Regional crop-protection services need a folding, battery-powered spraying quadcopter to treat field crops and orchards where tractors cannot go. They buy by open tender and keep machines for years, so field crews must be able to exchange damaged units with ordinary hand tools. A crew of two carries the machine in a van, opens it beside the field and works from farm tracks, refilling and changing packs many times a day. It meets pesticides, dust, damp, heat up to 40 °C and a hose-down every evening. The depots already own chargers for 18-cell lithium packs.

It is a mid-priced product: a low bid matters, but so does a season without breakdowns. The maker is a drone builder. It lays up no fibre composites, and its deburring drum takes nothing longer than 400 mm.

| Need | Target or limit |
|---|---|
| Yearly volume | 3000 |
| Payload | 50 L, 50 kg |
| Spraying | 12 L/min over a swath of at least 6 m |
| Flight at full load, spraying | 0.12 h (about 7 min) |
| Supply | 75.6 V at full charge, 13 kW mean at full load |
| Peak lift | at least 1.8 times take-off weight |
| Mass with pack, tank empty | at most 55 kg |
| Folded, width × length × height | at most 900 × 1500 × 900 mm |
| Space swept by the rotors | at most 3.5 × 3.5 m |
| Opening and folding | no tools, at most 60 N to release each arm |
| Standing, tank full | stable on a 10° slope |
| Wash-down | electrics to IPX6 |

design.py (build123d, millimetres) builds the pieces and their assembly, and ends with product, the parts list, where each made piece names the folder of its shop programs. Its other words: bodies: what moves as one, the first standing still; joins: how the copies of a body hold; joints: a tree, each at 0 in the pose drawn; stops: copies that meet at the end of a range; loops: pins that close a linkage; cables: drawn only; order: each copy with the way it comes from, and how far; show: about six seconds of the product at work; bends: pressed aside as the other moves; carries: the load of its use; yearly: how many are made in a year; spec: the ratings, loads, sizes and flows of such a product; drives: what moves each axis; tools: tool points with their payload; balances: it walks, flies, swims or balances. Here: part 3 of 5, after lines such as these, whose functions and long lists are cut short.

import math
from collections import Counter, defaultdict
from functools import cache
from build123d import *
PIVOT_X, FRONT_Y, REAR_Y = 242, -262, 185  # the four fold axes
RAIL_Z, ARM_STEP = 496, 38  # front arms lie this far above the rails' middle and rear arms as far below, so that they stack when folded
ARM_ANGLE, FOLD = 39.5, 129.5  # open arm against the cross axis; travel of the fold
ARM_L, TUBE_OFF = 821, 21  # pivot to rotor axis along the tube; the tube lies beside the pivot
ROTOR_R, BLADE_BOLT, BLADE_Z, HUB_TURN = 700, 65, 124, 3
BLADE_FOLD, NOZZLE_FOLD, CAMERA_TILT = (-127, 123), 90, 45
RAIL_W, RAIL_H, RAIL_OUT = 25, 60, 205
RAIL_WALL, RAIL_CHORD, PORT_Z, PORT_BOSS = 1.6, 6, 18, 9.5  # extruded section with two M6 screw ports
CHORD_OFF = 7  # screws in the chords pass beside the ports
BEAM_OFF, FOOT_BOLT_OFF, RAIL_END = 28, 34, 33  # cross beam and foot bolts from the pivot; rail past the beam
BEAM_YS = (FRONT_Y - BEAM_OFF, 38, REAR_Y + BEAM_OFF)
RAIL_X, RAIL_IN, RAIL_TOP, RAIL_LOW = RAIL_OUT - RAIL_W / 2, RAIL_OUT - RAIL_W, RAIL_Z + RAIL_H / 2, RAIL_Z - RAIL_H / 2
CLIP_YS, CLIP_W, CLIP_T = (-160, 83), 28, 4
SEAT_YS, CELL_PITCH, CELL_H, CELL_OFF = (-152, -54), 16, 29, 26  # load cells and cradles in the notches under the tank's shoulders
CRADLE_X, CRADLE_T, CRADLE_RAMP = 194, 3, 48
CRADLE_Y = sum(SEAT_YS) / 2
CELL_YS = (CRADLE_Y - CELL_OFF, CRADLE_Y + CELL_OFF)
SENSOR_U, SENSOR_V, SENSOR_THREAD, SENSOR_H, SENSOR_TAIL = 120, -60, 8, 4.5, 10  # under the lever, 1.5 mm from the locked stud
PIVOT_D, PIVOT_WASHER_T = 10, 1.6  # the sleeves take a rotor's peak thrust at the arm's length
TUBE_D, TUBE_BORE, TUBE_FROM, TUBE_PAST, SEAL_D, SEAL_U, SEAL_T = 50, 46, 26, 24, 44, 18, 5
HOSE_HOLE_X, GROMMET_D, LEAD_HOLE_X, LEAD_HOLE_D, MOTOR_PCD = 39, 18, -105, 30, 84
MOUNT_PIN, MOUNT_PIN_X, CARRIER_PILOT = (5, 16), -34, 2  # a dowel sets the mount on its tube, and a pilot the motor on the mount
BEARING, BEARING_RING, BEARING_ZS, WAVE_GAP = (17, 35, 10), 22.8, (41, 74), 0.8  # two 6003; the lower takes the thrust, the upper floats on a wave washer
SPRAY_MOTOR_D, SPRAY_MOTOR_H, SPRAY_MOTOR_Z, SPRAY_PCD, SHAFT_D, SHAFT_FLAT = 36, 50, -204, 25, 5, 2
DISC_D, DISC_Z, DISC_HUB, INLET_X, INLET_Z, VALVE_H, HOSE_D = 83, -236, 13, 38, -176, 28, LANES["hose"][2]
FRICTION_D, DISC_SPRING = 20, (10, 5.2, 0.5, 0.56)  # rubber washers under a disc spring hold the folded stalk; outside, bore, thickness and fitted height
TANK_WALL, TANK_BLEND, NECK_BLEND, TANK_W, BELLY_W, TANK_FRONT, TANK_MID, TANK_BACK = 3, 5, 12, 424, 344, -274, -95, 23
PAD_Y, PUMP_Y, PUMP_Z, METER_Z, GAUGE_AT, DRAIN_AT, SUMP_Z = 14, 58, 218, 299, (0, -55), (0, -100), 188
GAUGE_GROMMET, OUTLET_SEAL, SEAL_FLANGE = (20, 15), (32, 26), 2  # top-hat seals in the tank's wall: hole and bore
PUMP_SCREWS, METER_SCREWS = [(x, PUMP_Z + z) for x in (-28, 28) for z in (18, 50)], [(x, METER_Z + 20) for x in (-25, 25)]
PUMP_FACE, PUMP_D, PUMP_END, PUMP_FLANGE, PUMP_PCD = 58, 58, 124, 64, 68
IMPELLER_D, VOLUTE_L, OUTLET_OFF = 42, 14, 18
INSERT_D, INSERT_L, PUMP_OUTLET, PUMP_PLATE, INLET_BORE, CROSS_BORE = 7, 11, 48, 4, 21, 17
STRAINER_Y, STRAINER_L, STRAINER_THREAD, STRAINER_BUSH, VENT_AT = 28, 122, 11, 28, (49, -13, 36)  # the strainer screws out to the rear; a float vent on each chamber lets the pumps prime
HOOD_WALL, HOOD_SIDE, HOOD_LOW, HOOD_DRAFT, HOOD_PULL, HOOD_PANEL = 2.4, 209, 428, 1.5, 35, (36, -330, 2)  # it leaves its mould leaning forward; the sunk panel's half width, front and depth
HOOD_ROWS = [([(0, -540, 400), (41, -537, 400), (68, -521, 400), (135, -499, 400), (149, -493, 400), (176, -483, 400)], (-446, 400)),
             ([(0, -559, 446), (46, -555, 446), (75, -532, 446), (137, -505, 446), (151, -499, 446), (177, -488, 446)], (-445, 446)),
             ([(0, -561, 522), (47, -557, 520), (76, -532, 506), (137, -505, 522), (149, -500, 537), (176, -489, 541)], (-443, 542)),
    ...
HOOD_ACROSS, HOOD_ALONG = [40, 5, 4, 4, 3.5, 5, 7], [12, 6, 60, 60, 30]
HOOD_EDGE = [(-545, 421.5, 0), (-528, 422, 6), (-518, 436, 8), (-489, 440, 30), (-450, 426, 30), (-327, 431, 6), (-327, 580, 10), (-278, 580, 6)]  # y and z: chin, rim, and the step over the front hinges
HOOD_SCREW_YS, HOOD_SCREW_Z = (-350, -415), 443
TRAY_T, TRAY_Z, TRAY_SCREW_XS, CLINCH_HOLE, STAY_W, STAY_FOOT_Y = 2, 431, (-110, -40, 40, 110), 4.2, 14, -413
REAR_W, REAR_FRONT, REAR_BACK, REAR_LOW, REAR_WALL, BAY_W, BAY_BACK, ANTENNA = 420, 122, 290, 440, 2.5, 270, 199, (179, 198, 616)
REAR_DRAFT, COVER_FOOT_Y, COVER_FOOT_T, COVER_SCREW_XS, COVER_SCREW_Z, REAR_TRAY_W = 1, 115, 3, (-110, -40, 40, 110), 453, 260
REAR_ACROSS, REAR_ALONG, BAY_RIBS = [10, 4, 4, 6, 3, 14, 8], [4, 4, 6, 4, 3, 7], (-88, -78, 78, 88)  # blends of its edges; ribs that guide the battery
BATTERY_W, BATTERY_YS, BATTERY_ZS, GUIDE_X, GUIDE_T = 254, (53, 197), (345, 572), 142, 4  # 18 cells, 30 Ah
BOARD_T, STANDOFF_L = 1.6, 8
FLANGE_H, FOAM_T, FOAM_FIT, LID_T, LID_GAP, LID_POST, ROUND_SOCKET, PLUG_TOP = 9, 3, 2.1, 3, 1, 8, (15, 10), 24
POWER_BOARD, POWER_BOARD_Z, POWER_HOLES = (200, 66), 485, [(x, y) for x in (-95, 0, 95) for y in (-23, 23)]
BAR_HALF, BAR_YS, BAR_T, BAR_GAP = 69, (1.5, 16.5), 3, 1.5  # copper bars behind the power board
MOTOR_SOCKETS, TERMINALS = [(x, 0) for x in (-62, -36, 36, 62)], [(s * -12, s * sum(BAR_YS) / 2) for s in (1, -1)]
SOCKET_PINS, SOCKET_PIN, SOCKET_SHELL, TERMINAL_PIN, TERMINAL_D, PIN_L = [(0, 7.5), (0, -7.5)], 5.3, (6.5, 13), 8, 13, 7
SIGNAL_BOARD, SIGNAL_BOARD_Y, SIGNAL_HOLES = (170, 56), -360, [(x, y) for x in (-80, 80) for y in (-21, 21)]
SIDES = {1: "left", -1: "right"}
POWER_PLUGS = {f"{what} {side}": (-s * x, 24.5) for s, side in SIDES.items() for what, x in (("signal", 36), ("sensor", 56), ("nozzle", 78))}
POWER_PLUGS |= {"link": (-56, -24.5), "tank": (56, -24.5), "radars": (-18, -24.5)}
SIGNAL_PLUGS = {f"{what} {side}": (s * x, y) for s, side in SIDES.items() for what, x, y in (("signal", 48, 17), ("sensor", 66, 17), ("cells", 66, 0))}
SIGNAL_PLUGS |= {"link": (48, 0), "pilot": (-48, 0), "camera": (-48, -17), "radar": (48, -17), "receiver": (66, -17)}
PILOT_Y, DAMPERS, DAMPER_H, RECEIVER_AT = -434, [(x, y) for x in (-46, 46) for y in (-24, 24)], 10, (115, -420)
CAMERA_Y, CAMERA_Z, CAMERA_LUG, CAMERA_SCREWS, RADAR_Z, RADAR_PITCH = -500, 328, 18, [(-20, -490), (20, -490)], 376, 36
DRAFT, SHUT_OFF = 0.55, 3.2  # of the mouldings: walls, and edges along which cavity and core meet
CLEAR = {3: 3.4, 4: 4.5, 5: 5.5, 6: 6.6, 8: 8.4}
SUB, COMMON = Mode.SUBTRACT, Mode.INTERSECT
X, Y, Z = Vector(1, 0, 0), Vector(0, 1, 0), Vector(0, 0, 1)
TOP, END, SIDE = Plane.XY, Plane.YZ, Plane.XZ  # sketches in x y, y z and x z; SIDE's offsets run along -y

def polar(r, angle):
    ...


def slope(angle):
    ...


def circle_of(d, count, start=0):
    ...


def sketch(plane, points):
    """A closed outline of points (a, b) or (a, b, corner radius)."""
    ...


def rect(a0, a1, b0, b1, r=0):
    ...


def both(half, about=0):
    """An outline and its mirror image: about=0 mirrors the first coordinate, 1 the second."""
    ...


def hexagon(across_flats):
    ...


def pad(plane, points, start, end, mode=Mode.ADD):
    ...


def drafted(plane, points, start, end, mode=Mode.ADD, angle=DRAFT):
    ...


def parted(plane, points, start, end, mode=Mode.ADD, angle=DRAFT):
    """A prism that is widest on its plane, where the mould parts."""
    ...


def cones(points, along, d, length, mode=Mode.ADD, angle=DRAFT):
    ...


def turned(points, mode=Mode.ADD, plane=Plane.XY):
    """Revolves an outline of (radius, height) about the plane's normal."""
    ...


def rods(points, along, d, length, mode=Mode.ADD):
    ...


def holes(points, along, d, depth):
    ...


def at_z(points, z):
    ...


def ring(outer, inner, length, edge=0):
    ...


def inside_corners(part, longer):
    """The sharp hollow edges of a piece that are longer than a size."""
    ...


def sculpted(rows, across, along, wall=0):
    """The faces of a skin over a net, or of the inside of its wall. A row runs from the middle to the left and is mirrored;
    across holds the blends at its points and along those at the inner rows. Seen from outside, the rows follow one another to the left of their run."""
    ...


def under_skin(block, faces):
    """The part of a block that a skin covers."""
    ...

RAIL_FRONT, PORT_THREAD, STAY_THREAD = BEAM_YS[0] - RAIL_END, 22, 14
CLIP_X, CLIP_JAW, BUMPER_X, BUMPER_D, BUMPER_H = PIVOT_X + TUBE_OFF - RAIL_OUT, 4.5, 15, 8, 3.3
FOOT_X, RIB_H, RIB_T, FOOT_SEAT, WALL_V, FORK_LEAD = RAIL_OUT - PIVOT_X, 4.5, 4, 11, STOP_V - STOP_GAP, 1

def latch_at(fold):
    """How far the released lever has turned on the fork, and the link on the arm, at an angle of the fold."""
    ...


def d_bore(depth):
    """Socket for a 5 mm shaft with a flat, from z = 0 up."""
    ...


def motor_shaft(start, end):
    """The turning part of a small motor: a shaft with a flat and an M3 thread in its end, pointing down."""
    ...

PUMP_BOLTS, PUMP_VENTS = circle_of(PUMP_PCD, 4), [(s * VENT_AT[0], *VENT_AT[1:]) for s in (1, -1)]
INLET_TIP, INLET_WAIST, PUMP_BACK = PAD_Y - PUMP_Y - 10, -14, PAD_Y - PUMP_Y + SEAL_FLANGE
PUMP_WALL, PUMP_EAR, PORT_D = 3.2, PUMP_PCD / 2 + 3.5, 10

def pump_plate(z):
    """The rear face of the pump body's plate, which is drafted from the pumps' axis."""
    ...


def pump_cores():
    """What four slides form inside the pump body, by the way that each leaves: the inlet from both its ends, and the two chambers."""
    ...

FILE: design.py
def make_pump_body():
    """Two impeller chambers back to back on one inlet pipe, which squeezes the tank's seal by a sixth; the origin lies on the pumps' axis."""
    face, back, pipe, wall = PUMP_BACK, PUMP_FACE - VOLUTE_L - PUMP_WALL, OUTLET_SEAL[1] / 2 + 0.5, IMPELLER_D / 2 + 2 + PUMP_WALL
    ports = PUMP_VENTS + [(s * PUMP_OUTLET, OUTLET_OFF, VENT_AT[2]) for s in (1, -1)]
    with BuildPart() as part:
        pad(END, [(face, 60), (face, -20), *((pump_plate(z), z) for z in (-20, 0, 60))], -36, 36)
        pad(SIDE, both([(16, -19, 12), (34.6, 0), (34, 57, 6)]), 0, -face, COMMON)
        turned(both([(0, PUMP_FACE), (PUMP_FLANGE / 2, PUMP_FACE), (PUMP_FLANGE / 2, PUMP_FACE - 4), (wall, PUMP_FACE - 4.2, 1.5), (wall, back + 0.2, 4), (CROSS_BORE / 2 + PUMP_WALL, back - 0.2, 2)], 1), plane=END)
        turned([(0, INLET_TIP), (pipe - 1.3, INLET_TIP), (pipe - 0.1, INLET_TIP + 4), (pipe, face), (pipe + 0.5, face), (pipe + 0.5, 13.6), (17, 15.5), (17, STRAINER_Y), (0, STRAINER_Y)], plane=Plane((0, 0, 0), z_dir=Y))
        with BuildPart(mode=Mode.PRIVATE) as gusset:
            drafted(TOP, rect(-1.8, 1.8, face + 1, 2), 0, 52)
            pad(END, [(face + 2, 0), (face + 2, 52), (-6, 10), (-6, 0)], -2, 2, COMMON)
        add(gusset.part)
        fillet(inside_corners(part.part, 19).filter_by_position(Axis.Y, face + 2, 12).filter_by_position(Axis.X, -15, 15), 1.5)
        for s in (1, -1):
            ends, quarter = sorted((s * (PUMP_FACE + 1), s * (PUMP_FACE - 5.9))), [(3.3, PUMP_EAR, 3.2), (3.8, 3.3, 0), (PUMP_EAR - 0.05, 3.3, 1.6), (PUMP_EAR, 0, 0)]
            with BuildPart(mode=Mode.PRIVATE) as ears:  # for the motor's screws
                parted(TOP, rect(*ends, -40, 40), -40, 40)
                pad(END, both(both(quarter, 1)), -PUMP_FACE, PUMP_FACE, COMMON)
            add(ears.part)
        cones(ports, -Z, PORT_D + 4, VENT_AT[2], angle=-DRAFT)
        add(list(pump_cores().values()), mode=SUB)
        holes(ports, -Z, PORT_D + 0.1, 7.5)
        cones(ports, -Z, 8, VENT_AT[2] - 3, SUB, 1)
    return part.part


def make_impeller():
    """Open impeller with radial vanes, which runs either way; z = 0 is its tip, toward the inlet."""
    with BuildPart() as part:
        turned([(0, 2), (4.3, 2), (4.5, 10, 1), (IMPELLER_D / 2, 10), (IMPELLER_D / 2, 12), (0, 12)])
        for k in range(7):
            drafted(TOP.rotated((0, 0, 360 / 7 * k)), rect(8.5, IMPELLER_D / 2 - 0.5, -0.9, 0.9, 0.6), 10, 0, angle=1)
        add(d_bore(8).moved(Pos(0, 0, 5)), mode=SUB)
        holes([(0, 0, 0)], Z, 3.2, 5)
    return part.part


def make_pump_motor():
    length = PUMP_END - PUMP_FACE
    with BuildPart() as part:
        turned([(SHAFT_D / 2 + 0.03, 0), (PUMP_FLANGE / 2, 0), (PUMP_FLANGE / 2, 4), (PUMP_D / 2, 4), (PUMP_D / 2, length - 12), (PUMP_D / 2 + 1, length - 12), (PUMP_D / 2 + 1, length, 4), (0, length), (0, 30.1), (SHAFT_D / 2 + 0.03, 30.1)])
        rods(at_z(PUMP_BOLTS, 0), Z, 8.5, 4)
        rods(at_z(circle_of(PUMP_D + 2, 4, 45), length - 12), Z, 8, 9)
        holes(at_z(PUMP_BOLTS, 0), Z, 3.2, 4)
    return part.part


def make_pump_motor_shaft():
    return motor_shaft(30, 6 - VOLUTE_L)


def make_strainer():
    """Cartridge that reaches through the pumps' inlet into the sump; its cap bears on z = 0."""
    r, collar, tip = INLET_BORE / 2, -STRAINER_Y - CROSS_BORE / 2 - 2, -STRAINER_L
    with BuildPart() as part:
        turned([(0, 8), (15, 8, 1.5), (15, 0), (12, 0), (12, 2 - STRAINER_THREAD), (2, 2 - STRAINER_THREAD), (2, tip + 2), (r - 2, tip + 2), (r - 2, collar), (r - 0.05, collar), (r - 0.05, collar - 6),
                (r - 1, collar - 7), (r - 1, tip, 2), (0, tip)])
        pad(TOP, rect(-14, 14, -2, 2, 1), 8, 16)  # grip
        for angle in (0, 90, 180, 270):
            pad(TOP.rotated((0, 0, angle)), rect(5, r, -4.5, 4.5), tip + 4, INLET_TIP - STRAINER_Y, SUB)
    return part.part


def make_air_vent():
    """Its float shuts it once the chamber is full; z = 0 is its shoulder."""
    with BuildPart() as part:
        turned([(2.5, -7), (PORT_D / 2, -7), (PORT_D / 2, 0), (8, 0), (8, 20, 2), (3, 20), (3, 24), (0, 24), (0, 15), (2.5, 15)])
    return part.part


def make_drain_spout():
    """Under the sump's floor, shut by its screw cap; the barb is slotted down to the seal."""
    with BuildPart() as part:
        turned([(0, -22), (11, -22, 1.5), (11, -10), (9, -10), (9, -6), (12, -6), (12, -2), (8, -2), (8, 5.2), (8.8, 5.2), (7, 9), (5.5, 9), (5.5, -19), (0, -19)])
        pad(TOP, rect(-10, 10, -3, 3), 5.2, 9, SUB)
    return part.part


def make_flow_meter():
    """Two channels, each from a stub on its face to one at its end. The leads of pumps and gauge meet in it, behind one socket; z = 0 is its back."""
    with BuildPart() as part:
        pad(TOP, rect(-58, 58, -15, 15, 5), 0, 26)
        pad(TOP, rect(-32, 32, 0, 26, 5), 0, 4)
        rods([(0, 5, 26)], Z, ROUND_SOCKET[1], 5)
        for s in (-1, 1):
            rods([(s * PUMP_OUTLET, 0, 26)], Z, HOSE_D + 6, 4)
            rods([(s * 58, 0, 14)], X * s, HOSE_D + 6, 8)
            holes([(s * PUMP_OUTLET, 0, 10)], Z, HOSE_D + 0.1, 24)
            holes([(s * 42, 0, 14)], X * s, HOSE_D + 0.2, 24)
        holes([(x, z - METER_Z, 0) for x, z in METER_SCREWS], Z, CLEAR[4], 4)
    return part.part


def make_level_gauge():
    with BuildPart() as part:
        turned([(0, -9), (12, -9, 1), (12, -2), (8, -2), (8, 5.2), (8.8, 5.2), (5, 14), (5, 70, 2), (0, 70)])  # the stem squeezes its grommet by a fifth
    return part.part


CELL_THREAD = (CRADLE_X - RAIL_X - CHORD_OFF, 0, CELL_H)


def make_load_cell():
    with BuildPart() as part:
        pad(TOP, rect(-12, 5, -CELL_PITCH - 6, CELL_PITCH + 6, 2), 0, 6)
        pad(TOP, rect(-12, 5, -10, 10, 2), 6, CELL_H - 3)
        pad(TOP, rect(-12, 1, -11.5, 11.5, 2), CELL_H - 3, CELL_H)
        holes([(0, s * CELL_PITCH, 0) for s in (-1, 1)], Z, CLEAR[4], 6)
        holes([CELL_THREAD], -Z, 4, 8)
    return part.part


CRADLE_SIDES, SINK_D = (-15, 16), 9

def cradle_line():
    """Its ends are bent down along the notch's ramps, so that the tank can't slide."""
    end, (a, b) = (SEAT_YS[1] - SEAT_YS[0]) / 2 - 5.5, polar(14, -CRADLE_RAMP)
    return [(-end - a, b), (-end, 0), (end, 0), (end + a, b)]


def make_tank_cradle():
    """Spreads a shoulder's load over two cells. Its ramps and its inner edge keep the tank clear of the frame"""
    with BuildPart() as part:
        pad(END, strip(cradle_line(), CRADLE_T), *CRADLE_SIDES)
        for s in (-1, 1):
            r = CLEAR[4] / 2
            turned([(0, 0), (r, 0), (r, CRADLE_T + r - SINK_D / 2), (SINK_D / 2, CRADLE_T), (0, CRADLE_T)], SUB, Plane((0, s * CELL_OFF, 0)))
    return part.part


# ---- Covers
def hood_side(z, wall=0):
    return HOOD_SIDE - wall - (z - HOOD_LOW) * slope(HOOD_DRAFT)


@cache
def hood_body(wall=0):
    """The hood's outside, or the room inside its wall, running on past its edge."""
    rows = [[*row, (hood_side(z), y, z), (hood_side(390 + 3 * k), -330 + 12 * k, 390 + 3 * k)] for k, (row, (y, z)) in enumerate(HOOD_ROWS)]
    (_, y0, z0), (_, y1, z1), (half, front, deep) = rows[-1][0], rows[-2][0], HOOD_PANEL
    panel = Plane((0, y0, z0 - 2 - deep - wall * 1.05), x_dir=X, z_dir=(0, z1 - z0, y0 - y1))
    with BuildPart(mode=Mode.PRIVATE) as part:
        add(under_skin(Solid.make_box(500, 335 + wall, 300, Plane((-250, -605, 414 - wall))), sculpted(rows, HOOD_ACROSS, HOOD_ALONG, wall)))
        extrude(sketch(panel, rect(-half - 0.4 * wall, half + 0.4 * wall, front - y0 - 3 - 0.4 * wall, 30, 6)), amount=12, taper=-45, mode=SUB)
    return part.part


def hood_screws():
    """Places on the hood's inside, with z pointing out."""
    return [Pos(s * hood_side(HOOD_SCREW_Z, HOOD_WALL), y, HOOD_SCREW_Z) * Rot(0, s * (90 - HOOD_DRAFT), 0) for s in (1, -1) for y in HOOD_SCREW_YS]


def hood_opening():
    """What lies under and behind the hood's edge; ahead of the chin it runs square to the mould's pull."""
    (front, low, _), (rear, _, _) = HOOD_EDGE[0], HOOD_EDGE[-1]
    outline = [(front - 300, low - 300 * slope(HOOD_PULL)), *HOOD_EDGE, (rear, 1000), (200, 1000), (200, 0), (front - 300, 0)]
    return Solid.extrude(sketch(END.offset(-300), outline), X * 600)


def make_hood(drilled=True):
    with BuildPart() as part:
        add(hood_body())
        add(hood_opening(), mode=SUB)
        add(hood_body(HOOD_WALL), mode=SUB)
        for place in map(Plane, hood_screws() if drilled else ()):
            holes([place.origin - place.z_dir], place.z_dir, CLEAR[3], 5)
    return part.part


def strip(points, t=TRAY_T):
    """Section of a bent sheet, whose one face runs through the points and whose thickness lies to the left; inner radii are one thickness."""
    line = [Vector(*p) for p in points]
    ways = [(b - a).normalized() for a, b in zip(line, line[1:])]
    near, far = [], []
    for k, p in enumerate(line):
        a, b = ways[max(k - 1, 0)], ways[min(k, len(ways) - 1)]
        turn, q = a.cross(b).Z, p + Z.cross(a + b) * (t / (1 + a.dot(b)))
        near.append((p.X, p.Y, 0 if abs(turn) < 1e-6 else 2 * t if turn > 0 else t))
        far.append((q.X, q.Y, 0 if abs(turn) < 1e-6 else t if turn > 0 else 2 * t))
    return near + far[::-1]


NOSE_WEB, NOSE_TAB, NOSE_W, NOSE_LIP = BEAM_YS[0] - 32, BEAM_YS[0] + 2, 280, 24
NOSE_PLAN = [(NOSE_W / 2, NOSE_WEB - 8), (196, NOSE_WEB - 8), (196, -436), (160, -472), (70, -512), (42, -532)]
NOSE_LIP_YS = (-428, -338)
NOSE_CABLE_HOLE = (0, -470)


def nose_lip():
    """The left lip's outer face, which leans with the hood."""
    return [(hood_side(z, HOOD_WALL), z) for z in (TRAY_Z, TRAY_Z + NOSE_LIP)]


def nose_flange():
    """The underside of the stepped flange that reaches up to the front beam."""
    return [(NOSE_WEB - 9, TRAY_Z), (NOSE_WEB, TRAY_Z), (NOSE_WEB, RAIL_LOW - TRAY_T), (NOSE_TAB, RAIL_LOW - TRAY_T)]


SIGNAL_POSTS, NOSE_NUTS = [(x, y + SIGNAL_BOARD_Y) for x, y in SIGNAL_HOLES], [(x, y + PILOT_Y) for x, y in DAMPERS] + [(s * RAIL_X, STAY_FOOT_Y) for s in (-1, 1)]


def make_nose_tray():
    """Floor of the nose, which carries the electronics and the hood."""
    with BuildPart() as part:
        pad(TOP, both(NOSE_PLAN), TRAY_Z, TRAY_Z + TRAY_T)
        pad(END, strip(nose_flange()), -NOSE_W / 2, NOSE_W / 2)
        pad(SIDE, strip([(-x, z) for x, z in nose_lip()[::-1]] + nose_lip()), -NOSE_LIP_YS[1], -NOSE_LIP_YS[0])
        holes([(x, BEAM_YS[0] - CHORD_OFF, RAIL_LOW) for x in TRAY_SCREW_XS], -Z, CLEAR[4], TRAY_T)
        holes(at_z(SIGNAL_POSTS + NOSE_NUTS + CAMERA_SCREWS, TRAY_Z), Z, CLINCH_HOLE, TRAY_T)
        holes([(*NOSE_CABLE_HOLE, TRAY_Z)], Z, GROMMET_D, TRAY_T)
        for place in map(Plane, hood_screws()):
            holes([place.origin + place.z_dir], -place.z_dir, CLINCH_HOLE, 4)
    return part.part


def stay_line():
    floor, port = TRAY_Z + TRAY_T, RAIL_Z + PORT_Z
    return [(STAY_FOOT_Y - 7, floor), (STAY_FOOT_Y + 9, floor), (RAIL_FRONT, port - 10), (RAIL_FRONT, port + 9)]


def make_nose_stay():
    """Hangs the nose tray on a rail's end"""
    with BuildPart() as part:
        pad(END, strip(stay_line()), -STAY_W / 2, STAY_W / 2)
        holes([(0, STAY_FOOT_Y, TRAY_Z + TRAY_T)], Z, CLEAR[3], TRAY_T)
        holes([(0, RAIL_FRONT, RAIL_Z + PORT_Z)], -Y, CLEAR[6], TRAY_T)
    return part.part


REAR_WEB, REAR_TAB, REAR_LIP = BEAM_YS[2] + RAIL_W / 2 + 3, BEAM_YS[2] + 1, 18
REAR_RADARS, REAR_CABLE_HOLE = [(-70, 259), (70, 259)], (0, 268)  # the right one looks aft from a bracket, the left one down at the ground
AFT_RADAR_Y, AFT_RADAR_Z, RADAR_EDGE = 270, 403, 7  # the middle of its back; the bracket's margin round its holes


def rear_tray_line():
    top, floor, lip = RAIL_TOP, REAR_LOW, REAR_BACK - REAR_WALL
    return [(REAR_TAB, top), (REAR_WEB, top), (REAR_WEB, floor), (lip, floor), (lip - REAR_LIP * slope(REAR_DRAFT), floor + REAR_LIP)]


def cover_screws():
    """Places on the inside of the rear cover's back wall, with z pointing out."""
    return [Pos(x, REAR_BACK - REAR_WALL - (COVER_SCREW_Z - REAR_LOW) * slope(REAR_DRAFT), COVER_SCREW_Z) * Rot(REAR_DRAFT - 90, 0, 0) for x in COVER_SCREW_XS]


def make_rear_tray():
    """Hangs on the rear beam and carries the power board, two radars and the rear cover."""
    with BuildPart() as part:
        pad(END, strip(rear_tray_line()), -REAR_TRAY_W / 2, REAR_TRAY_W / 2)
        holes([(x, BEAM_YS[2] + CHORD_OFF, RAIL_TOP) for x in TRAY_SCREW_XS], Z, CLEAR[4], TRAY_T)
        holes([(x, REAR_WEB, POWER_BOARD_Z + y) for x, y in POWER_HOLES], Y, CLINCH_HOLE, TRAY_T)
        holes([(x + s * RADAR_PITCH / 2, y, REAR_LOW) for x, y in REAR_RADARS for s in (-1, 1)], Z, CLEAR[3], TRAY_T)
        holes([(*REAR_CABLE_HOLE, REAR_LOW)], Z, GROMMET_D, TRAY_T)
        for place in map(Plane, cover_screws()):
            holes([place.origin + place.z_dir], -place.z_dir, CLINCH_HOLE, 4)
    return part.part


def radar_bracket_line():
    under, web = REAR_LOW - TRAY_T, AFT_RADAR_Y - TRAY_T
    return [(REAR_RADARS[0][1] - RADAR_EDGE, under), (web, under), (web, AFT_RADAR_Z - RADAR_EDGE)]


def make_radar_bracket():
    """An angle under the rear tray, which faces the obstacle radar aft"""
    half = RADAR_PITCH / 2
    with BuildPart() as part:
        pad(END, strip(radar_bracket_line()), -half - RADAR_EDGE, half + RADAR_EDGE)
        holes([(s * half, REAR_RADARS[0][1], REAR_LOW) for s in (-1, 1)], -Z, CLINCH_HOLE, TRAY_T)
        holes([(s * half, AFT_RADAR_Y, AFT_RADAR_Z) for s in (-1, 1)], -Y, CLEAR[3], TRAY_T)
    return part.part


@cache
def rear_body(wall=0):
    """The rear cover's outside, or the room inside its wall, running on below its edge. Each row runs from the middle of the back wall round a pod to its front."""
    lean, low, deck = slope(REAR_DRAFT), 410, ANTENNA[2]
    back = lambda x, z, step=0: (x, BAY_BACK + step + (z - RAIL_TOP) * lean, z)
    bay = lambda y, z: (BAY_W / 2 + (z - RAIL_TOP) * lean, y, z)
    nook = lambda z: (bay(0, z)[0], *back(0, z)[1:])
    tail = lambda x, z: (x, REAR_BACK - (z - REAR_LOW) * lean, z)
    side = lambda y, z: (REAR_W / 2 - (z - RAIL_TOP) * lean, y, z)
    front = lambda z: REAR_FRONT + (z - RAIL_TOP) * lean
    rows = [[back(0, low), back(60, low), back(70, low), nook(low), bay(189, low), bay(182, low), bay(175, low), bay(165, low - 9)],
            [back(0, 601), back(60, 601), back(70, 594), nook(594), bay(189, 594), bay(180, 594), bay(162, 598), bay(152, low - 6)],
            [back(0, 603, 10), back(60, 603, 10), back(70, 607), nook(607), bay(188, 607), bay(174, 608), bay(152, 610), bay(138, low - 3)],
            [back(0, 622, 10), back(60, 622, 10), back(70, 632), nook(635), bay(187, 637), bay(160, 637), bay(128, 633), bay(front(low), low)],
            [(0, 221, 620), (60, 221, 620), (72, 213, 630), (147, 210, 632), (146, 188, 636), (146, 158, 636), (147, 127, 631), (147, front(low), low)],
            [(0, 240, 606), (60, 240, 606), (74, 238, 609), (157, 228, 613), (156, 214, deck), (157, 154, deck), (163, front(610), 610), (163, front(low), low)],
            [tail(0, 567), tail(60, 567), tail(76, 567), (side(0, 567)[0], *tail(0, 567)[1:]), side(222, deck), side(154, deck), side(front(604), 604), side(front(low), low)],
            [tail(0, low), tail(60, low), tail(76, low), (side(0, low)[0], *tail(0, low)[1:]), side(278, low), side(268, low), side(258, low), side(248, low - 6)]]
    return under_skin(Solid.make_box(500, 300, 300, Plane((-250, 50, 430 - wall))), sculpted(rows, REAR_ACROSS, REAR_ALONG, wall))


def rear_opening():
    """What lies under the cover's edge: it clears the rails, the battery's guides and socket, and the front arms' leads."""
    skirt, arch = BEAM_YS[2] + RAIL_END + 5, SOCKET_Z + PLUG_H + 2
    with BuildPart(mode=Mode.PRIVATE) as part:
        pad(END, [(0, 300), (0, RAIL_TOP + 0.5), (REAR_FRONT + 7, RAIL_TOP + 0.5), (REAR_FRONT + 10, arch, 4), (skirt - 16, arch, 4), (skirt, RAIL_TOP + 2, 10), (skirt + 7, REAR_LOW), (400, REAR_LOW), (400, 300)], -300, 300)
        pad(SIDE, both([(RAIL_X, 500), (RAIL_X - 6, arch, 3)]), -REAR_FRONT - 30, 0)
    return part.part


def make_rear_cover(drilled=True):
    """The housing round the battery bay."""
    ax, ay, az = ANTENNA
    with BuildPart() as part:
        add(rear_body())
        for x in BAY_RIBS:
            drafted(TOP, rect(x - 2, x + 2, BAY_BACK - 1.7, BAY_BACK + 5), RAIL_TOP + 12, 626)
        add(rear_opening(), mode=SUB)
        add(rear_body(REAR_WALL), mode=SUB)
        for s in (-1, 1):
            pad(TOP, rect(*sorted((s * (RAIL_X - 1), s * (RAIL_OUT - 0.3))), COVER_FOOT_Y - 6, REAR_FRONT + 2, 1), RAIL_TOP, RAIL_TOP + COVER_FOOT_T)
            holes([(s * (RAIL_X + CHORD_OFF), COVER_FOOT_Y, RAIL_TOP)], Z, CLEAR[4], COVER_FOOT_T)
            holes([(s * ax, ay, az)], -Z, CLEAR[4], REAR_WALL)
            holes([(s * ax, ay + 9, az)], -Z, 5, REAR_WALL)
        for place in map(Plane, cover_screws() if drilled else ()):
            holes([place.origin - place.z_dir], place.z_dir, CLEAR[3], 5)
    return part.part


GUIDE_YS, GUIDE_CHEEK, GUIDE_FACE = (BEAM_YS[1] - CHORD_OFF, BEAM_YS[2] - CHORD_OFF), 70, BATTERY_W / 2 + 0.3 - GUIDE_X
GUIDE_Y, LEDGE_L, LEDGE_W, RUNNER_W = sum(GUIDE_YS) / 2, 80, 7, 8
GUIDE_POST, GUIDE_LEAD, GUIDE_WALL = (62, 50), (3.4, 14), 3.2  # the posts' outer edge and height; their lead-ins across and up, which end above the connector's blades
GUIDE_EDGE = both([(GUIDE_POST[0], 0), (LEDGE_L / 2 + 6, -30), (LEDGE_L / 2 - RUNNER_W - 8, -GUIDE_CHEEK)])


def guide_plan(wall=0):
    """The battery's flank and its two runners, with their play, or the back of a wall round them."""
    face, back, slot, cheek = GUIDE_FACE + wall, GUIDE_FACE + LEDGE_W + 0.2 + wall, LEDGE_L / 2 + 0.3 + wall, LEDGE_L / 2 - RUNNER_W - 0.3 - wall
    return both([(-30, 110), (face, 110), (face, slot, 1.6), (back, slot, 0.4 + wall), (back, cheek, 0.4 + wall), (face, cheek, 1.6)], 1)


def make_battery_guide():
    """Bridges two beams. Its two posts gather the battery by its runners before the connector meets; the battery then sits on its top and catches under its cheek."""
    end, face, slot, (edge, high), (across, up) = (GUIDE_YS[1] - GUIDE_YS[0]) / 2, GUIDE_FACE, LEDGE_L / 2 + 0.3, GUIDE_POST, GUIDE_LEAD
    wall, leg = GUIDE_WALL + GUIDE_CHEEK * slope(DRAFT), GUIDE_FACE + LEDGE_W + 0.2
    with BuildPart() as part:
        drafted(TOP, guide_plan(wall), 0, -GUIDE_CHEEK)
        for y in (-16, 0, 16):  # ribs behind the cheek
            drafted(TOP, rect(face, 7.5, y - 1.5, y + 1.5), 0, -GUIDE_CHEEK)
        fillet(inside_corners(part.part, 60), 1.6)
        pad(SIDE, [(5, 0), (face + GUIDE_WALL + 0.2, -GUIDE_CHEEK), (10, -GUIDE_CHEEK), (10, 0)], -21, 21, SUB)
        pad(END, GUIDE_EDGE, face, 8, COMMON)
        drafted(TOP, rect(face - 1, 8, -end - 5, end + 5, 1), 0, GUIDE_T, angle=1)
        for s in (-1, 1):  # a post is an angle, whose two legs lean back at the top
            with BuildPart(mode=Mode.PRIVATE) as post:
                drafted(TOP, [(x, s * y, r) for x, y, r in ((face, slot, 0), (leg, slot, 0), (leg, slot + wall + 0.6, 0.8), (face + wall + 0.6, slot + wall + 0.6, 1), (face + wall + 0.6, edge, 1), (face, edge, 0))], GUIDE_T, high)
                pad(SIDE, [(face, high - up), (face + across, high), (face, high)], -edge, edge, SUB)
                pad(END, [(s * slot, high - up), (s * (slot + across), high), (s * slot, high)], face, 8, SUB)
            add(post.part)
        fillet([edge for edge in inside_corners(part.part, 0) if face + 1 < edge.center().X and -0.1 < edge.center().Z < GUIDE_T + 0.1], 1.4)
        drafted(TOP, guide_plan(), -GUIDE_CHEEK, high, SUB, -DRAFT)
        holes([(0, s * end, 0) for s in (-1, 1)], Z, CLEAR[4], GUIDE_T)
    return part.part


SOCKET_Z, PLUG_H = RAIL_TOP + TRAY_T, 18
BLADES_X, BLADES_Y, SOCKET_Y = range(-21, 22, 6), BATTERY_YS[1] - 12, BEAM_YS[2] + CHORD_OFF


def make_battery():
    (y0, y1), (z0, z1), w = BATTERY_YS, BATTERY_ZS, BATTERY_W / 2
    with BuildPart() as part:
        pad(TOP, rect(-w, w, y0, y1, 10), z0, z1)
        for s in (-1, 1):
            pad(TOP, rect(-w - LEDGE_W, w + LEDGE_W, *sorted(GUIDE_Y + s * (LEDGE_L / 2 - y) for y in (0, RUNNER_W))), z0, RAIL_TOP + GUIDE_T)
        pad(SIDE, both([(w - 3, z0), (w + LEDGE_W, z0 + 10), (w + LEDGE_W, z1)]), -y1, -y0, COMMON)
        pad(TOP, rect(-w - LEDGE_W, w + LEDGE_W, GUIDE_Y - LEDGE_L / 2, GUIDE_Y + LEDGE_L / 2), RAIL_TOP + GUIDE_T, RAIL_TOP + GUIDE_T + 9)
        pad(TOP, rect(-34, 34, BLADES_Y - 12, y1 + 5, 2), z0, SOCKET_Z + PLUG_H + 0.5, SUB)  # channel up to the plug
        pad(SIDE, both([(42, z0), (34, z0 + 16)]), -y1, 12 - BLADES_Y, SUB)
        catch = RAIL_TOP - GUIDE_CHEEK - 0.2
        pad(SIDE, both([(w + 1.1, catch), (w + 1.1, catch - 1), (w, catch - 6)]), -GUIDE_Y - 20, 20 - GUIDE_Y)  # the pack's own spring catches, which its handle draws in
        pad(TOP, rect(-70, 70, y0 + 30, y1 - 30, 10), z1 - 30, z1, SUB)
        pad(TOP, rect(-71, 71, (y0 + y1) / 2 - 11, (y0 + y1) / 2 + 11), z1 - 10, z1)  # handle
        for x in BLADES_X:
            pad(TOP, rect(x - 1, x + 1, BLADES_Y - 8, BLADES_Y + 8), SOCKET_Z + PLUG_H, SOCKET_Z + PLUG_H + 14, SUB)
        holes([(95, (y0 + y1) / 2, z1)], -Z, 16, 1.5)  # switch
    return part.part


def make_battery_socket():
    """Blade connector on the rear beam; the origin lies between its two screws."""
    with BuildPart() as part:
        pad(TOP, rect(-47, 47, -11, 9, 3), 0, 4)
        pad(TOP, rect(-33, 33, BLADES_Y - SOCKET_Y - 11, 11, 2), 0, PLUG_H)
        for x in BLADES_X:
            pad(TOP, rect(x - 1, x + 1, BLADES_Y - SOCKET_Y - 7, BLADES_Y - SOCKET_Y + 7), PLUG_H, PLUG_H + 12)
        holes([(x, 0, 0) for x in TRAY_SCREW_XS[1:3]], Z, CLEAR[4], 4)
    return part.part


def make_camera_bracket(drilled=True):
    """Hangs under the nose tray; the origin lies on the camera's pivot."""
    top, lug, reach = TRAY_Z - CAMERA_Z, CAMERA_LUG / 2, 19
    with BuildPart() as part:
        pad(END, [(-2, 9), (2, 9), (2, top - 4.1, 1.5), (reach, top - 3.9), (reach, top), (-2, top)], -30, 30)
        for s in (-1, 1):
            with BuildPart(mode=Mode.PRIVATE) as gusset:
                drafted(SIDE, rect(*sorted((s * 27, s * 32)), 0, top), 0, -reach, angle=1)
                pad(END, [(0, 12), (8, 12.3), (reach, top - 3), (0, top - 3)], -30, 30, COMMON)
            with BuildPart(mode=Mode.PRIVATE) as cheek:
                parted(SIDE, rect(*sorted((s * lug, s * (lug + 4.5))), -8, 12), -6, 6)
                pad(END, both([(6, 13), (6, -5.5, 5.4)]), -30, 30, COMMON)
            add([gusset.part, cheek.part])
        parted(SIDE, rect(-30, 30, -20, top + 20), -reach, 6, COMMON)
        cones([(0, 2, 72)], -Y, 14, 4, SUB, 1)  # way for the radar's lead
        holes([(x, y - CAMERA_Y, top) for x, y in CAMERA_SCREWS], -Z, CLEAR[3], 4.1)
        holes([(s * RADAR_PITCH / 2, -2, RADAR_Z - CAMERA_Z) for s in (-1, 1)], Y, CLEAR[3], 4)
        if drilled:
            holes([(-30, 0, 0)], X, 4.3, 60)
    return part.part


def make_camera():
    with BuildPart() as part:
        pad(SIDE, both([(22, -6.5, 10), (51, -12, 11), (51, -36, 11), (22, -42, 10)]), -14, 18)
        pad(END, both([(6, -8), (6, 6, 5.9)]), -CAMERA_LUG / 2, CAMERA_LUG / 2)
        for s, turn in ((-1, 0), (1, -CAMERA_TILT)):  # horns that meet the bracket's plate at the ends of the tilt
            pad(END.rotated((turn, 0, 0)), [(2 * s, 0), (2 * s, 12), (4 * s, 12), (6 * s, 0)], -CAMERA_LUG / 2, CAMERA_LUG / 2)
        turned([(0, 17), (12, 17), (10, 24), (6, 24), (5, 22), (0, 23)], plane=Plane((0, 0, -24), z_dir=-Y))
        holes([(x, -18, -24) for x in (-36, 36)], Y, 13, 2)
        holes([(-20, 0, 0)], X, 4.2, 40)
    return part.part


def make_radar():
    """z = 0 is its back."""
    with BuildPart() as part:
        pad(TOP, rect(-28, 28, -34, 34, 4), 0, 23)
        chamfer(part.edges().group_by(Axis.Z)[-1], 2.5)
        holes([(s * RADAR_PITCH / 2, 0, 0) for s in (-1, 1)], Z, 3, 7)
    return part.part


def make_antenna():
    with BuildPart() as part:
        turned([(0, 0), (20.5, 0), (18, 30, 4), (0, 30)])
        holes([(0, 0, 0)], Z, 4, 9)
    return part.part


def board(size, mounting):
    with BuildPart() as part:
        pad(TOP, rect(-size[0] / 2, size[0] / 2, -size[1] / 2, size[1] / 2), 0, BOARD_T)
        holes(at_z(mounting, 0), Z, 3.2, BOARD_T)
    return part.part


def make_power_board():
    with BuildPart() as part:
        add(board(POWER_BOARD, POWER_HOLES))
        holes([(x + a, y + b, 0) for x, y in MOTOR_SOCKETS for a, b in SOCKET_PINS], Z, SOCKET_PIN + 0.2, BOARD_T)
        holes(at_z(TERMINALS, 0), Z, TERMINAL_PIN + 0.2, BOARD_T)
    return part.part


def make_signal_board():
    return board(SIGNAL_BOARD, SIGNAL_HOLES)


def make_bus_bar():
    """The plus bar; turned round, it is the minus bar. The sockets' and the terminal's pins are soldered in it."""
    with BuildPart() as part:
        pad(TOP, rect(-BAR_HALF, BAR_HALF, *BAR_YS, 3), 0, BAR_T)
        holes([(x, y + SOCKET_PINS[0][1], 0) for x, y in MOTOR_SOCKETS], Z, SOCKET_PIN + 0.2, BAR_T)
        holes(at_z(TERMINALS[:1], 0), Z, TERMINAL_PIN + 0.2, BAR_T)
    return part.part


LID_UNDER, LID_RIM = BOARD_T + FLANGE_H + FOAM_FIT, FOAM_FIT - STANDOFF_L  # from the board's underside
LID_TOP = LID_UNDER + LID_T


def around(size, gap):
    """A board's outline, so much larger all round."""
    return rect(-size[0] / 2 - gap, size[0] / 2 + gap, -size[1] / 2 - gap, size[1] / 2 + gap, gap + 1)


def socket_ways(size, play):
    """Cuts the openings for a board's sockets."""
    (w, h), power = SOCKET_SHELL, size == POWER_BOARD
    holes(at_z((POWER_PLUGS if power else SIGNAL_PLUGS).values(), 0), Z, ROUND_SOCKET[1] + 2 * play, LID_TOP)
    if power:
        holes(at_z(TERMINALS, 0), Z, TERMINAL_D + 2 * play, LID_TOP)
        for x, y in MOTOR_SOCKETS:
            pad(TOP, rect(x - w - play, x + w + play, y - h - play, y + h + play), 0, LID_TOP, SUB)


def board_lid(size, mounting):
    """Its posts stand on the board and set the squeeze of both gaskets."""
    with BuildPart() as part:
        drafted(TOP, around(size, LID_GAP + LID_T + 0.3), LID_RIM, LID_TOP, angle=1)
        fillet(part.edges().group_by(Axis.Z)[-1], 3.5)
        with BuildPart(mode=Mode.PRIVATE) as room:
            drafted(TOP, around(size, LID_GAP + 0.5), LID_RIM, LID_UNDER, angle=1)
            fillet(room.edges().group_by(Axis.Z)[-1], 0.8)
        add(room.part, mode=SUB)
        cones(at_z(mounting, LID_UNDER), -Z, LID_POST, LID_UNDER - BOARD_T, angle=1)
        cones(at_z(mounting, LID_TOP), -Z, CLEAR[3] - 0.1, LID_TOP, SUB, -DRAFT)
        socket_ways(size, 0.3)
    return part.part


def rim_gasket(size):
    with BuildPart() as part:
        pad(TOP, around(size, LID_GAP + LID_T + 1.2), 0, FOAM_T)
        pad(TOP, around(size, LID_GAP - 0.4), 0, FOAM_T, SUB)
    return part.part


def socket_gasket(size, mounting):
    with BuildPart() as part:
        pad(TOP, around(size, LID_GAP - 0.6), 0, FOAM_T)
        for x, y in mounting:
            holes([(x, y, 0)], Z, LID_POST + 0.4, FOAM_T)
            if x:
                pad(TOP, rect(*sorted((x, 2 * x)), y - LID_POST / 2 - 0.2, y + LID_POST / 2 + 0.2), 0, FOAM_T, SUB)
        socket_ways(size, 0.1)
    return part.part


def make_power_lid():
    return board_lid(POWER_BOARD, POWER_HOLES)


def make_signal_lid():
    return board_lid(SIGNAL_BOARD, SIGNAL_HOLES)


def make_power_rim_gasket():
    return rim_gasket(POWER_BOARD)


def make_signal_rim_gasket():
    return rim_gasket(SIGNAL_BOARD)


def make_power_socket_gasket():
    return socket_gasket(POWER_BOARD, POWER_HOLES)


def make_signal_socket_gasket():
    return socket_gasket(SIGNAL_BOARD, SIGNAL_HOLES)


def make_motor_socket():
    w, h = SOCKET_SHELL
    with BuildPart() as part:
        pad(TOP, rect(-w - 3, w + 3, -h - 2.5, h + 2.5, 2), 0, FLANGE_H)
        pad(TOP, both([(w, -h), (w, h - 4), (3, h)]), FLANGE_H, 16)
        pad(TOP, both([(5.5, -12), (5.5, 8.6), (2.5, 12)]), 6, 16, SUB)
        rods(at_z(SOCKET_PINS, 0), -Z, SOCKET_PIN, PIN_L)
    return part.part


def make_motor_plug():
    w, h = SOCKET_SHELL
    with BuildPart() as part:
        pad(TOP, both([(5.52, -12.02), (5.52, 8.6), (2.52, 12.02)]), 6, 16)
        pad(TOP, rect(-w, w, -h, h, 2), 16, PLUG_TOP)
    return part.part


TERMINAL_LUG = 21


def make_power_terminal():
    with BuildPart() as part:
        pad(TOP, rect(-9.5, 9.5, -9.5, 9.5, 3), 0, FLANGE_H)
        rods([(0, 0, FLANGE_H)], Z, TERMINAL_D, TERMINAL_LUG + 6 - FLANGE_H)
        rods([(0, 0, 0)], -Z, TERMINAL_PIN, PIN_L)
    return part.part


PLUG_SEAT = 19


def make_board_socket():
    flange, shell = ROUND_SOCKET
    with BuildPart() as part:
        turned([(0, 0), (flange / 2, 0), (flange / 2, FLANGE_H), (shell / 2, FLANGE_H), (shell / 2, PLUG_SEAT - 0.5), (shell / 2 - 0.5, PLUG_SEAT), (0, PLUG_SEAT)])
    return part.part


def make_lead_plug():
    """z = 0 lies on the socket's end."""
    r = ROUND_SOCKET[1] / 2 - 0.02
    with BuildPart() as part:
        turned([(0, 0), (r, 0), (r, -4), (6.5, -4), (6.5, 2), (4, PLUG_TOP - PLUG_SEAT), (0, PLUG_TOP - PLUG_SEAT)])
    return part.part


def make_flight_controller():
    with BuildPart() as part:
        pad(TOP, rect(-52, 52, -30, 30, 5), 0, 3)
        pad(TOP, rect(-39, 39, -28, 28, 4), 3, 22)
        for x in range(-28, 29, 14):
            pad(SIDE, rect(x - 5, x + 5, 8, 14), -28, -23, SUB)
        holes(at_z(DAMPERS, 0), Z, CLEAR[3], 3)
    return part.part


def make_receiver():
    with BuildPart() as part:
        pad(TOP, rect(-20, 20, -27, 27, 3), 0, 14)
        rods([(x, -27, 8) for x in (-10, 10)], -Y, 6, 12)
    return part.part


# ---- Standard parts
def cap_screw(d, length):
    head, key = {3: (5.5, 2.5), 4: (7, 3), 5: (8.5, 4), 6: (10, 5), 8: (13, 6)}[d]
    with BuildPart() as part:
        turned([(0, -length), (0.39 * d, -length), (d / 2, 0.11 * d - length), (d / 2, 0), (head / 2, 0), (head / 2, 0.9 * d), (head / 2 - 0.09 * d, d), (0, d)])
        pad(TOP, hexagon(key), 0.45 * d, d, SUB)
    return part.part


def button_screw(d, length):
    head, high, key = {3: (5.7, 1.65, 2), 4: (7.6, 2.2, 2.5), 5: (9.5, 2.75, 3), 6: (10.5, 3.3, 4)}[d]
    with BuildPart() as part:
        turned([(0, -length), (0.39 * d, -length), (d / 2, 0.11 * d - length), (d / 2, 0), (head / 2, 0), (head / 2, 0.15 * high), (0.42 * head, 0.55 * high), (0.62 * key, high), (0, high)])
        pad(TOP, hexagon(key), 0.4 * high, high, SUB)
    return part.part


def sunk_screw(d, length):
    head, key = 2.24 * d, {4: 2.5}[d]
    with BuildPart() as part:
        turned([(0, -length), (0.39 * d, -length), (d / 2, 0.11 * d - length), (d / 2, (d - head) / 2), (head / 2, 0), (0, 0)])
        pad(TOP, hexagon(key), -0.45 * d, 0, SUB)
    return part.part


def tapping_screw(length):
    with BuildPart() as part:
        turned([(0, -length), (0.3, -length), (1.45, 2.3 - length), (1.45, 0), (2.75, 0), (2.75, 1.3), (1.8, 2.4), (0, 2.4)])
        pad(TOP, rect(-1.4, 1.4, -0.3, 0.3), 1.1, 2.4, SUB)
        pad(TOP, rect(-0.3, 0.3, -1.4, 1.4), 1.1, 2.4, SUB)
    return part.part


def lock_nut(d):
    flats, body, high = {4: (7, 3.2, 5), 5: (8, 4.7, 6.2), 8: (13, 6.8, 9.2)}[d]
    with BuildPart() as part:
        pad(TOP, hexagon(flats), 0, body)
        rods([(0, 0, body)], Z, 0.92 * flats, high - body)
        holes([(0, 0, 0)], Z, d, high)
    return part.part


def make_clinch_nut():
    with BuildPart() as part:
        turned([(1.5, -0.9), (CLINCH_HOLE / 2, -0.9), (CLINCH_HOLE / 2, 0), (3.15, 0), (3.15, 1.5), (1.5, 1.5)])
    return part.part


def standoff(d, flats, length, stud, depth):
    """Male thread below z = 0, female thread in its top."""
    with BuildPart() as part:
        pad(TOP, hexagon(flats), 0, length)
        rods([(0, 0, 0)], -Z, d, stud)
        holes([(0, 0, length)], -Z, d, depth)
    return part.part


def tank_seal(hole, bore):
    """Its flange lies under z = 0, and the tank's wall above."""
    r = hole / 2
    with BuildPart() as part:
        turned([(bore / 2, -SEAL_FLANGE), (r + 2.5, -SEAL_FLANGE), (r + 2.5, 0), (r, 0), (r, TANK_WALL), (r + 0.8, TANK_WALL), (r - 0.5, TANK_WALL + 2), (bore / 2, TANK_WALL + 2)])
    return part.part


def bearing_ring(radius, play):
    r, high = BEARING_RING / 2 + play, BEARING[2]
    with BuildPart() as part:
        edge = 0.3 if play else -0.3
        turned([(radius - edge, 0), (radius, 0.3), (radius, high - 0.3), (radius - edge, high), (r, high), (r, high - 3), (r + 2, high / 2), (r, 3), (r, 0)])
    return part.part


def make_dowel_pin():
    return ring(MOUNT_PIN[0], 0, MOUNT_PIN[1], 0.5)


def make_disc_spring():
    """As fitted, at three quarters of its travel."""
    outer, inner, t, high = DISC_SPRING
    with BuildPart() as part:
        turned([(inner / 2, high - t), (outer / 2, 0), (outer / 2, t), (inner / 2, high)])
    return part.part


def make_grommet():
    """Its flange lies under z = 0."""
    r = GROMMET_D / 2
    with BuildPart() as part:
        turned([(r - 1.5, -1.5), (r + 1.5, -1.5), (r + 1.5, 0), (r + 0.3, 0), (r + 0.3, 3), (r - 0.5, 4), (r - 1.5, 4)])
    return part.part


def make_damper():
    with BuildPart() as part:
        rods([(0, 0, 0)], Z, 10, DAMPER_H)
        rods([(0, 0, 0)], -Z, 3, 4)
        holes([(0, 0, DAMPER_H)], -Z, 3, 4.5)
    return part.part


def make_arm_sensor():
    """Its face looks along z; its lead leaves by a moulded rubber tail, which reaches through the tube's wall."""
    with BuildPart() as part:
        rods([(0, 0, -SENSOR_THREAD)], Z, 6, SENSOR_THREAD + SENSOR_H)
        rods([(0, 0, -SENSOR_THREAD)], -Z, 4.5, SENSOR_TAIL)
        pad(TOP, hexagon(8), 0, 3)
    return part.part


def o_ring(bore, cord):
    with BuildPart() as part:
        Torus((bore + cord) / 2, cord / 2)
    return part.part

# ---- Where each copy stands, the body that it moves with, and the order in which it goes on
AT, BODIES = defaultdict(list), defaultdict(list, frame=[])
ORDER, JOINS, JOINTS, LOOPS, STOPS, DRIVES, CABLES = [], [], [], [], [], [], []
HERE = Location()


def xyz(v):
    return [round(c, 4) for c in v]


def spot(frame, *p):
    return (frame * Pos(*p)).position


def way_of(frame, way):
    return spot(frame, way) - frame.position


def toward(point, way):
    return Location(Plane(point, z_dir=way))


def copy_of(piece, place, body="frame"):
    AT[piece].append(place)
    BODIES[body].append(f"{piece}-{len(AT[piece])}")
    return BODIES[body][-1]


def step(steps, names, way=None, travel=0):
    steps.append({"put": names} if way is None else {"put": names, "from": xyz(way), "travel": travel})


def fit(steps, piece, place, way=None, travel=0, body="frame"):
    """One copy, which comes from the given direction of its own frame."""
    name = copy_of(piece, place, body)
    step(steps, [name], None if way is None else way_of(place, way), travel)
    return name


def fit_all(steps, piece, places, travel, body="frame", way=Z):
    """Like copies that come from one side, as screws do along their axes."""
    names = [copy_of(piece, place, body) for place in places]
    step(steps, names, way_of(places[0], way), travel)
    return names


def screw(steps, piece, frame, points, way, body="frame"):
    return fit_all(steps, piece, [frame * toward(p, way) for p in points], float(piece.split("x")[-1]) + 1 if "x" in piece else 10, body)


def press_in(steps, piece, places, into, way=Z, travel=3):
    for place in places:
        JOINS.append([fit(steps, piece, place, way, travel), into, "press"])


def group(name, steps, into, way, travel):
    ORDER.append({"group": name, "steps": steps})
    step(into, ["@" + name], way, travel)


def hinge(name, on, moves, frame, axis=Z, **more):
    JOINTS.append({"name": name, "type": "hinge", "on": on, "moves": moves, "at": xyz(frame.position), "axis": xyz(way_of(frame, axis)), **more})


def cable(d, finish, *runs):
    """Runs are (body, frame, corners); the cable takes each corner at three diameters and a little more."""
    corners = [(body, spot(frame, *p)) for body, frame, points in runs for p in points]
    ways = [(b[1] - a[1]).normalized() for a, b in zip(corners, corners[1:])]
    through = [[corners[0][0], xyz(corners[0][1]), xyz(ways[0])]]
    for k, (body, p) in enumerate(corners[1:-1]):
        reach = 3.3 * d * math.tan(math.radians(ways[k].get_angle(ways[k + 1])) / 2) + 1
        reach = min(reach, 0.48 * (p - corners[k][1]).length * (2 if k == 0 else 1), 0.48 * (corners[k + 2][1] - p).length * (2 if k == len(ways) - 2 else 1))
        through += [[body, xyz(p - ways[k] * reach), xyz(ways[k])], [body, xyz(p + ways[k + 1] * reach), xyz(ways[k + 1])]]
    CABLES.append({"d": d, "finish": finish, "through": through + [[corners[-1][0], xyz(corners[-1][1]), xyz(ways[-1])]]})


CORNERS = {f"{end} {SIDES[s]}": (s, e) for e, end in ((-1, "front"), (1, "rear")) for s in SIDES}
NOSE_DECK = TRAY_Z + TRAY_T
SIGNAL = Pos(0, SIGNAL_BOARD_Y, NOSE_DECK + STANDOFF_L)
POWER = Location(Plane((0, REAR_WEB + TRAY_T + STANDOFF_L, POWER_BOARD_Z), x_dir=-X, z_dir=Y))
CAMERA = Pos(0, CAMERA_Y, CAMERA_Z)


def pivot_of(name):
    s, e = CORNERS[name]
    return Pos(s * PIVOT_X, REAR_Y if e > 0 else FRONT_Y, RAIL_Z - e * ARM_STEP)


def frames_of(name):
    """Of one corner: the hand of its fold, and the frames of the upright arm, of its root (turned over for the other hand) and of its motor."""
    s, e = CORNERS[name]
    hand = -s * e
    arm = pivot_of(name) * Rot(0, 0, 90 - s * (90 - e * ARM_ANGLE))
    return hand, arm, arm * Rot(90 - 90 * hand, 0, 0), arm * Pos(ARM_L, -hand * TUBE_OFF)


def upside(name):
    """1 where the arm's root lies the same way up as its hinge bracket."""
    return -CORNERS[name][1] * frames_of(name)[0]


def hub_of(name):
    hand, upright, root, motor = frames_of(name)
    return motor * Rot(0, 0, 90 + hand * HUB_TURN)


def stowed(name, aside=0):
    """Rotor and blades as they lie for folding: along the arm, or turned aside so that the other arm can pass."""
    hand = frames_of(name)[0]
    return {f"rotor {name}": -hand * (HUB_TURN + aside), f"blade a {name}": 99 if hand > 0 else 88, f"blade b {name}": -88 if hand > 0 else -99}


BRACKETS, CLIPS, BUMPERS, SOCKETS, BENDS = {}, {}, {}, {}, []
(LEVER_FOLDED, LINK_FOLDED), LEVER_OUT = (round(angle, 2) for angle in latch_at(FOLD)), math.floor(min(latch_at(fold)[0] for fold in range(20)))


def build_frame():
    fit(ORDER, "Left rail", Pos(RAIL_X, 0, RAIL_Z))
    fit_all(ORDER, "Cross beam", [Pos(0, y, RAIL_Z) for y in BEAM_YS[::2]], 20, way=-X)
    fit(ORDER, "Right rail", Pos(-RAIL_X, 0, RAIL_Z), -X, 20)
    port_zs = (RAIL_Z - PORT_Z, RAIL_Z + PORT_Z)
    for s in SIDES:
        fit(ORDER, "Beam stub", Pos(0, BEAM_YS[1], RAIL_Z) * Rot(0, 90 - 90 * s, 0), -X, 20)
        screw(ORDER, "Button screw M6x40", HERE, [(s * RAIL_OUT, BEAM_YS[1], z) for z in port_zs], X * s)
    for name, (s, e) in CORNERS.items():
        y, flip = pivot_of(name).position.Y, Rot(90 + 90 * e, 0, 0)
        outer, inner = y + e * BEAM_OFF, y - e * FOOT_BOLT_OFF
        fit_all(ORDER, "Foot dowel", [toward((s * RAIL_IN, at, z), X * s) for at in (outer, inner) for z in port_zs], 30)
        BRACKETS[name] = fit(ORDER, f"{SIDES[s].title()} hinge bracket", pivot_of(name) * flip, X * s, 20)
        screw(ORDER, "Cap screw M6x55", HERE, [(s * (RAIL_OUT + FOOT_SEAT), outer, z) for z in port_zs], X * s)
        fit_all(ORDER, "Foot washer", [toward((s * RAIL_IN, inner, z), X * -s) for z in port_zs], 5)
        screw(ORDER, "Button screw M6x40", HERE, [(s * (RAIL_IN - PIVOT_WASHER_T), inner, z) for z in port_zs], X * -s)
        clip = Pos(s * RAIL_OUT, CLIP_YS[e > 0], RAIL_Z) * Rot(0, 0, 90 - 90 * s) * flip
        steps, lips = [], [clip * toward((CLIP_X + BUMPER_X, 0, k * (TUBE_D / 2 + 0.3) - ARM_STEP), Z * -k) for k in (-1, 1)]
        CLIPS[s, -e] = fit(steps, "Arm clip", clip)
        BUMPERS[s, -e] = [fit(steps, "Clip bumper", lip, Z, 7) for lip in lips]
        JOINS.extend([bumper, CLIPS[s, -e], "press"] for bumper in BUMPERS[s, -e])
        group(f"clip {name}", steps, ORDER, X * s, 20)
        nuts = [copy_of("Lock nut M4", clip * toward((CLIP_T, 0, k * PORT_Z), X)) for k in (-1, 1)]
        ORDER.append({"put": nuts, "path": [[2 * s, 0, 0], [0, -e * CLIP_W, 0], [80 * s, 0, 0]]})
        screw(ORDER, "Button screw M4x35", clip, [(-RAIL_W, 0, k * PORT_Z) for k in (-1, 1)], -X)
    cradles = []
    for s in SIDES:
        for y in CELL_YS:
            cell = Pos(s * (RAIL_X + CHORD_OFF), y, RAIL_TOP) * Rot(0, 0, 90 - 90 * s)
            fit(ORDER, "Load cell", cell, Z, 10)
            screw(ORDER, "Button screw M4x12", cell, [(0, k * CELL_PITCH, 6) for k in (-1, 1)], Z)
        cradle = Pos(s * CRADLE_X, CRADLE_Y, RAIL_TOP + CELL_H) * Rot(0, 0, 90 - 90 * s)
        cradles.append(fit(ORDER, "Tank cradle", cradle, Z, 10))
        screw(ORDER, "Sunk screw M4x8", cradle, [(0, k * CELL_OFF, CRADLE_T) for k in (-1, 1)], Z)
    return cradles
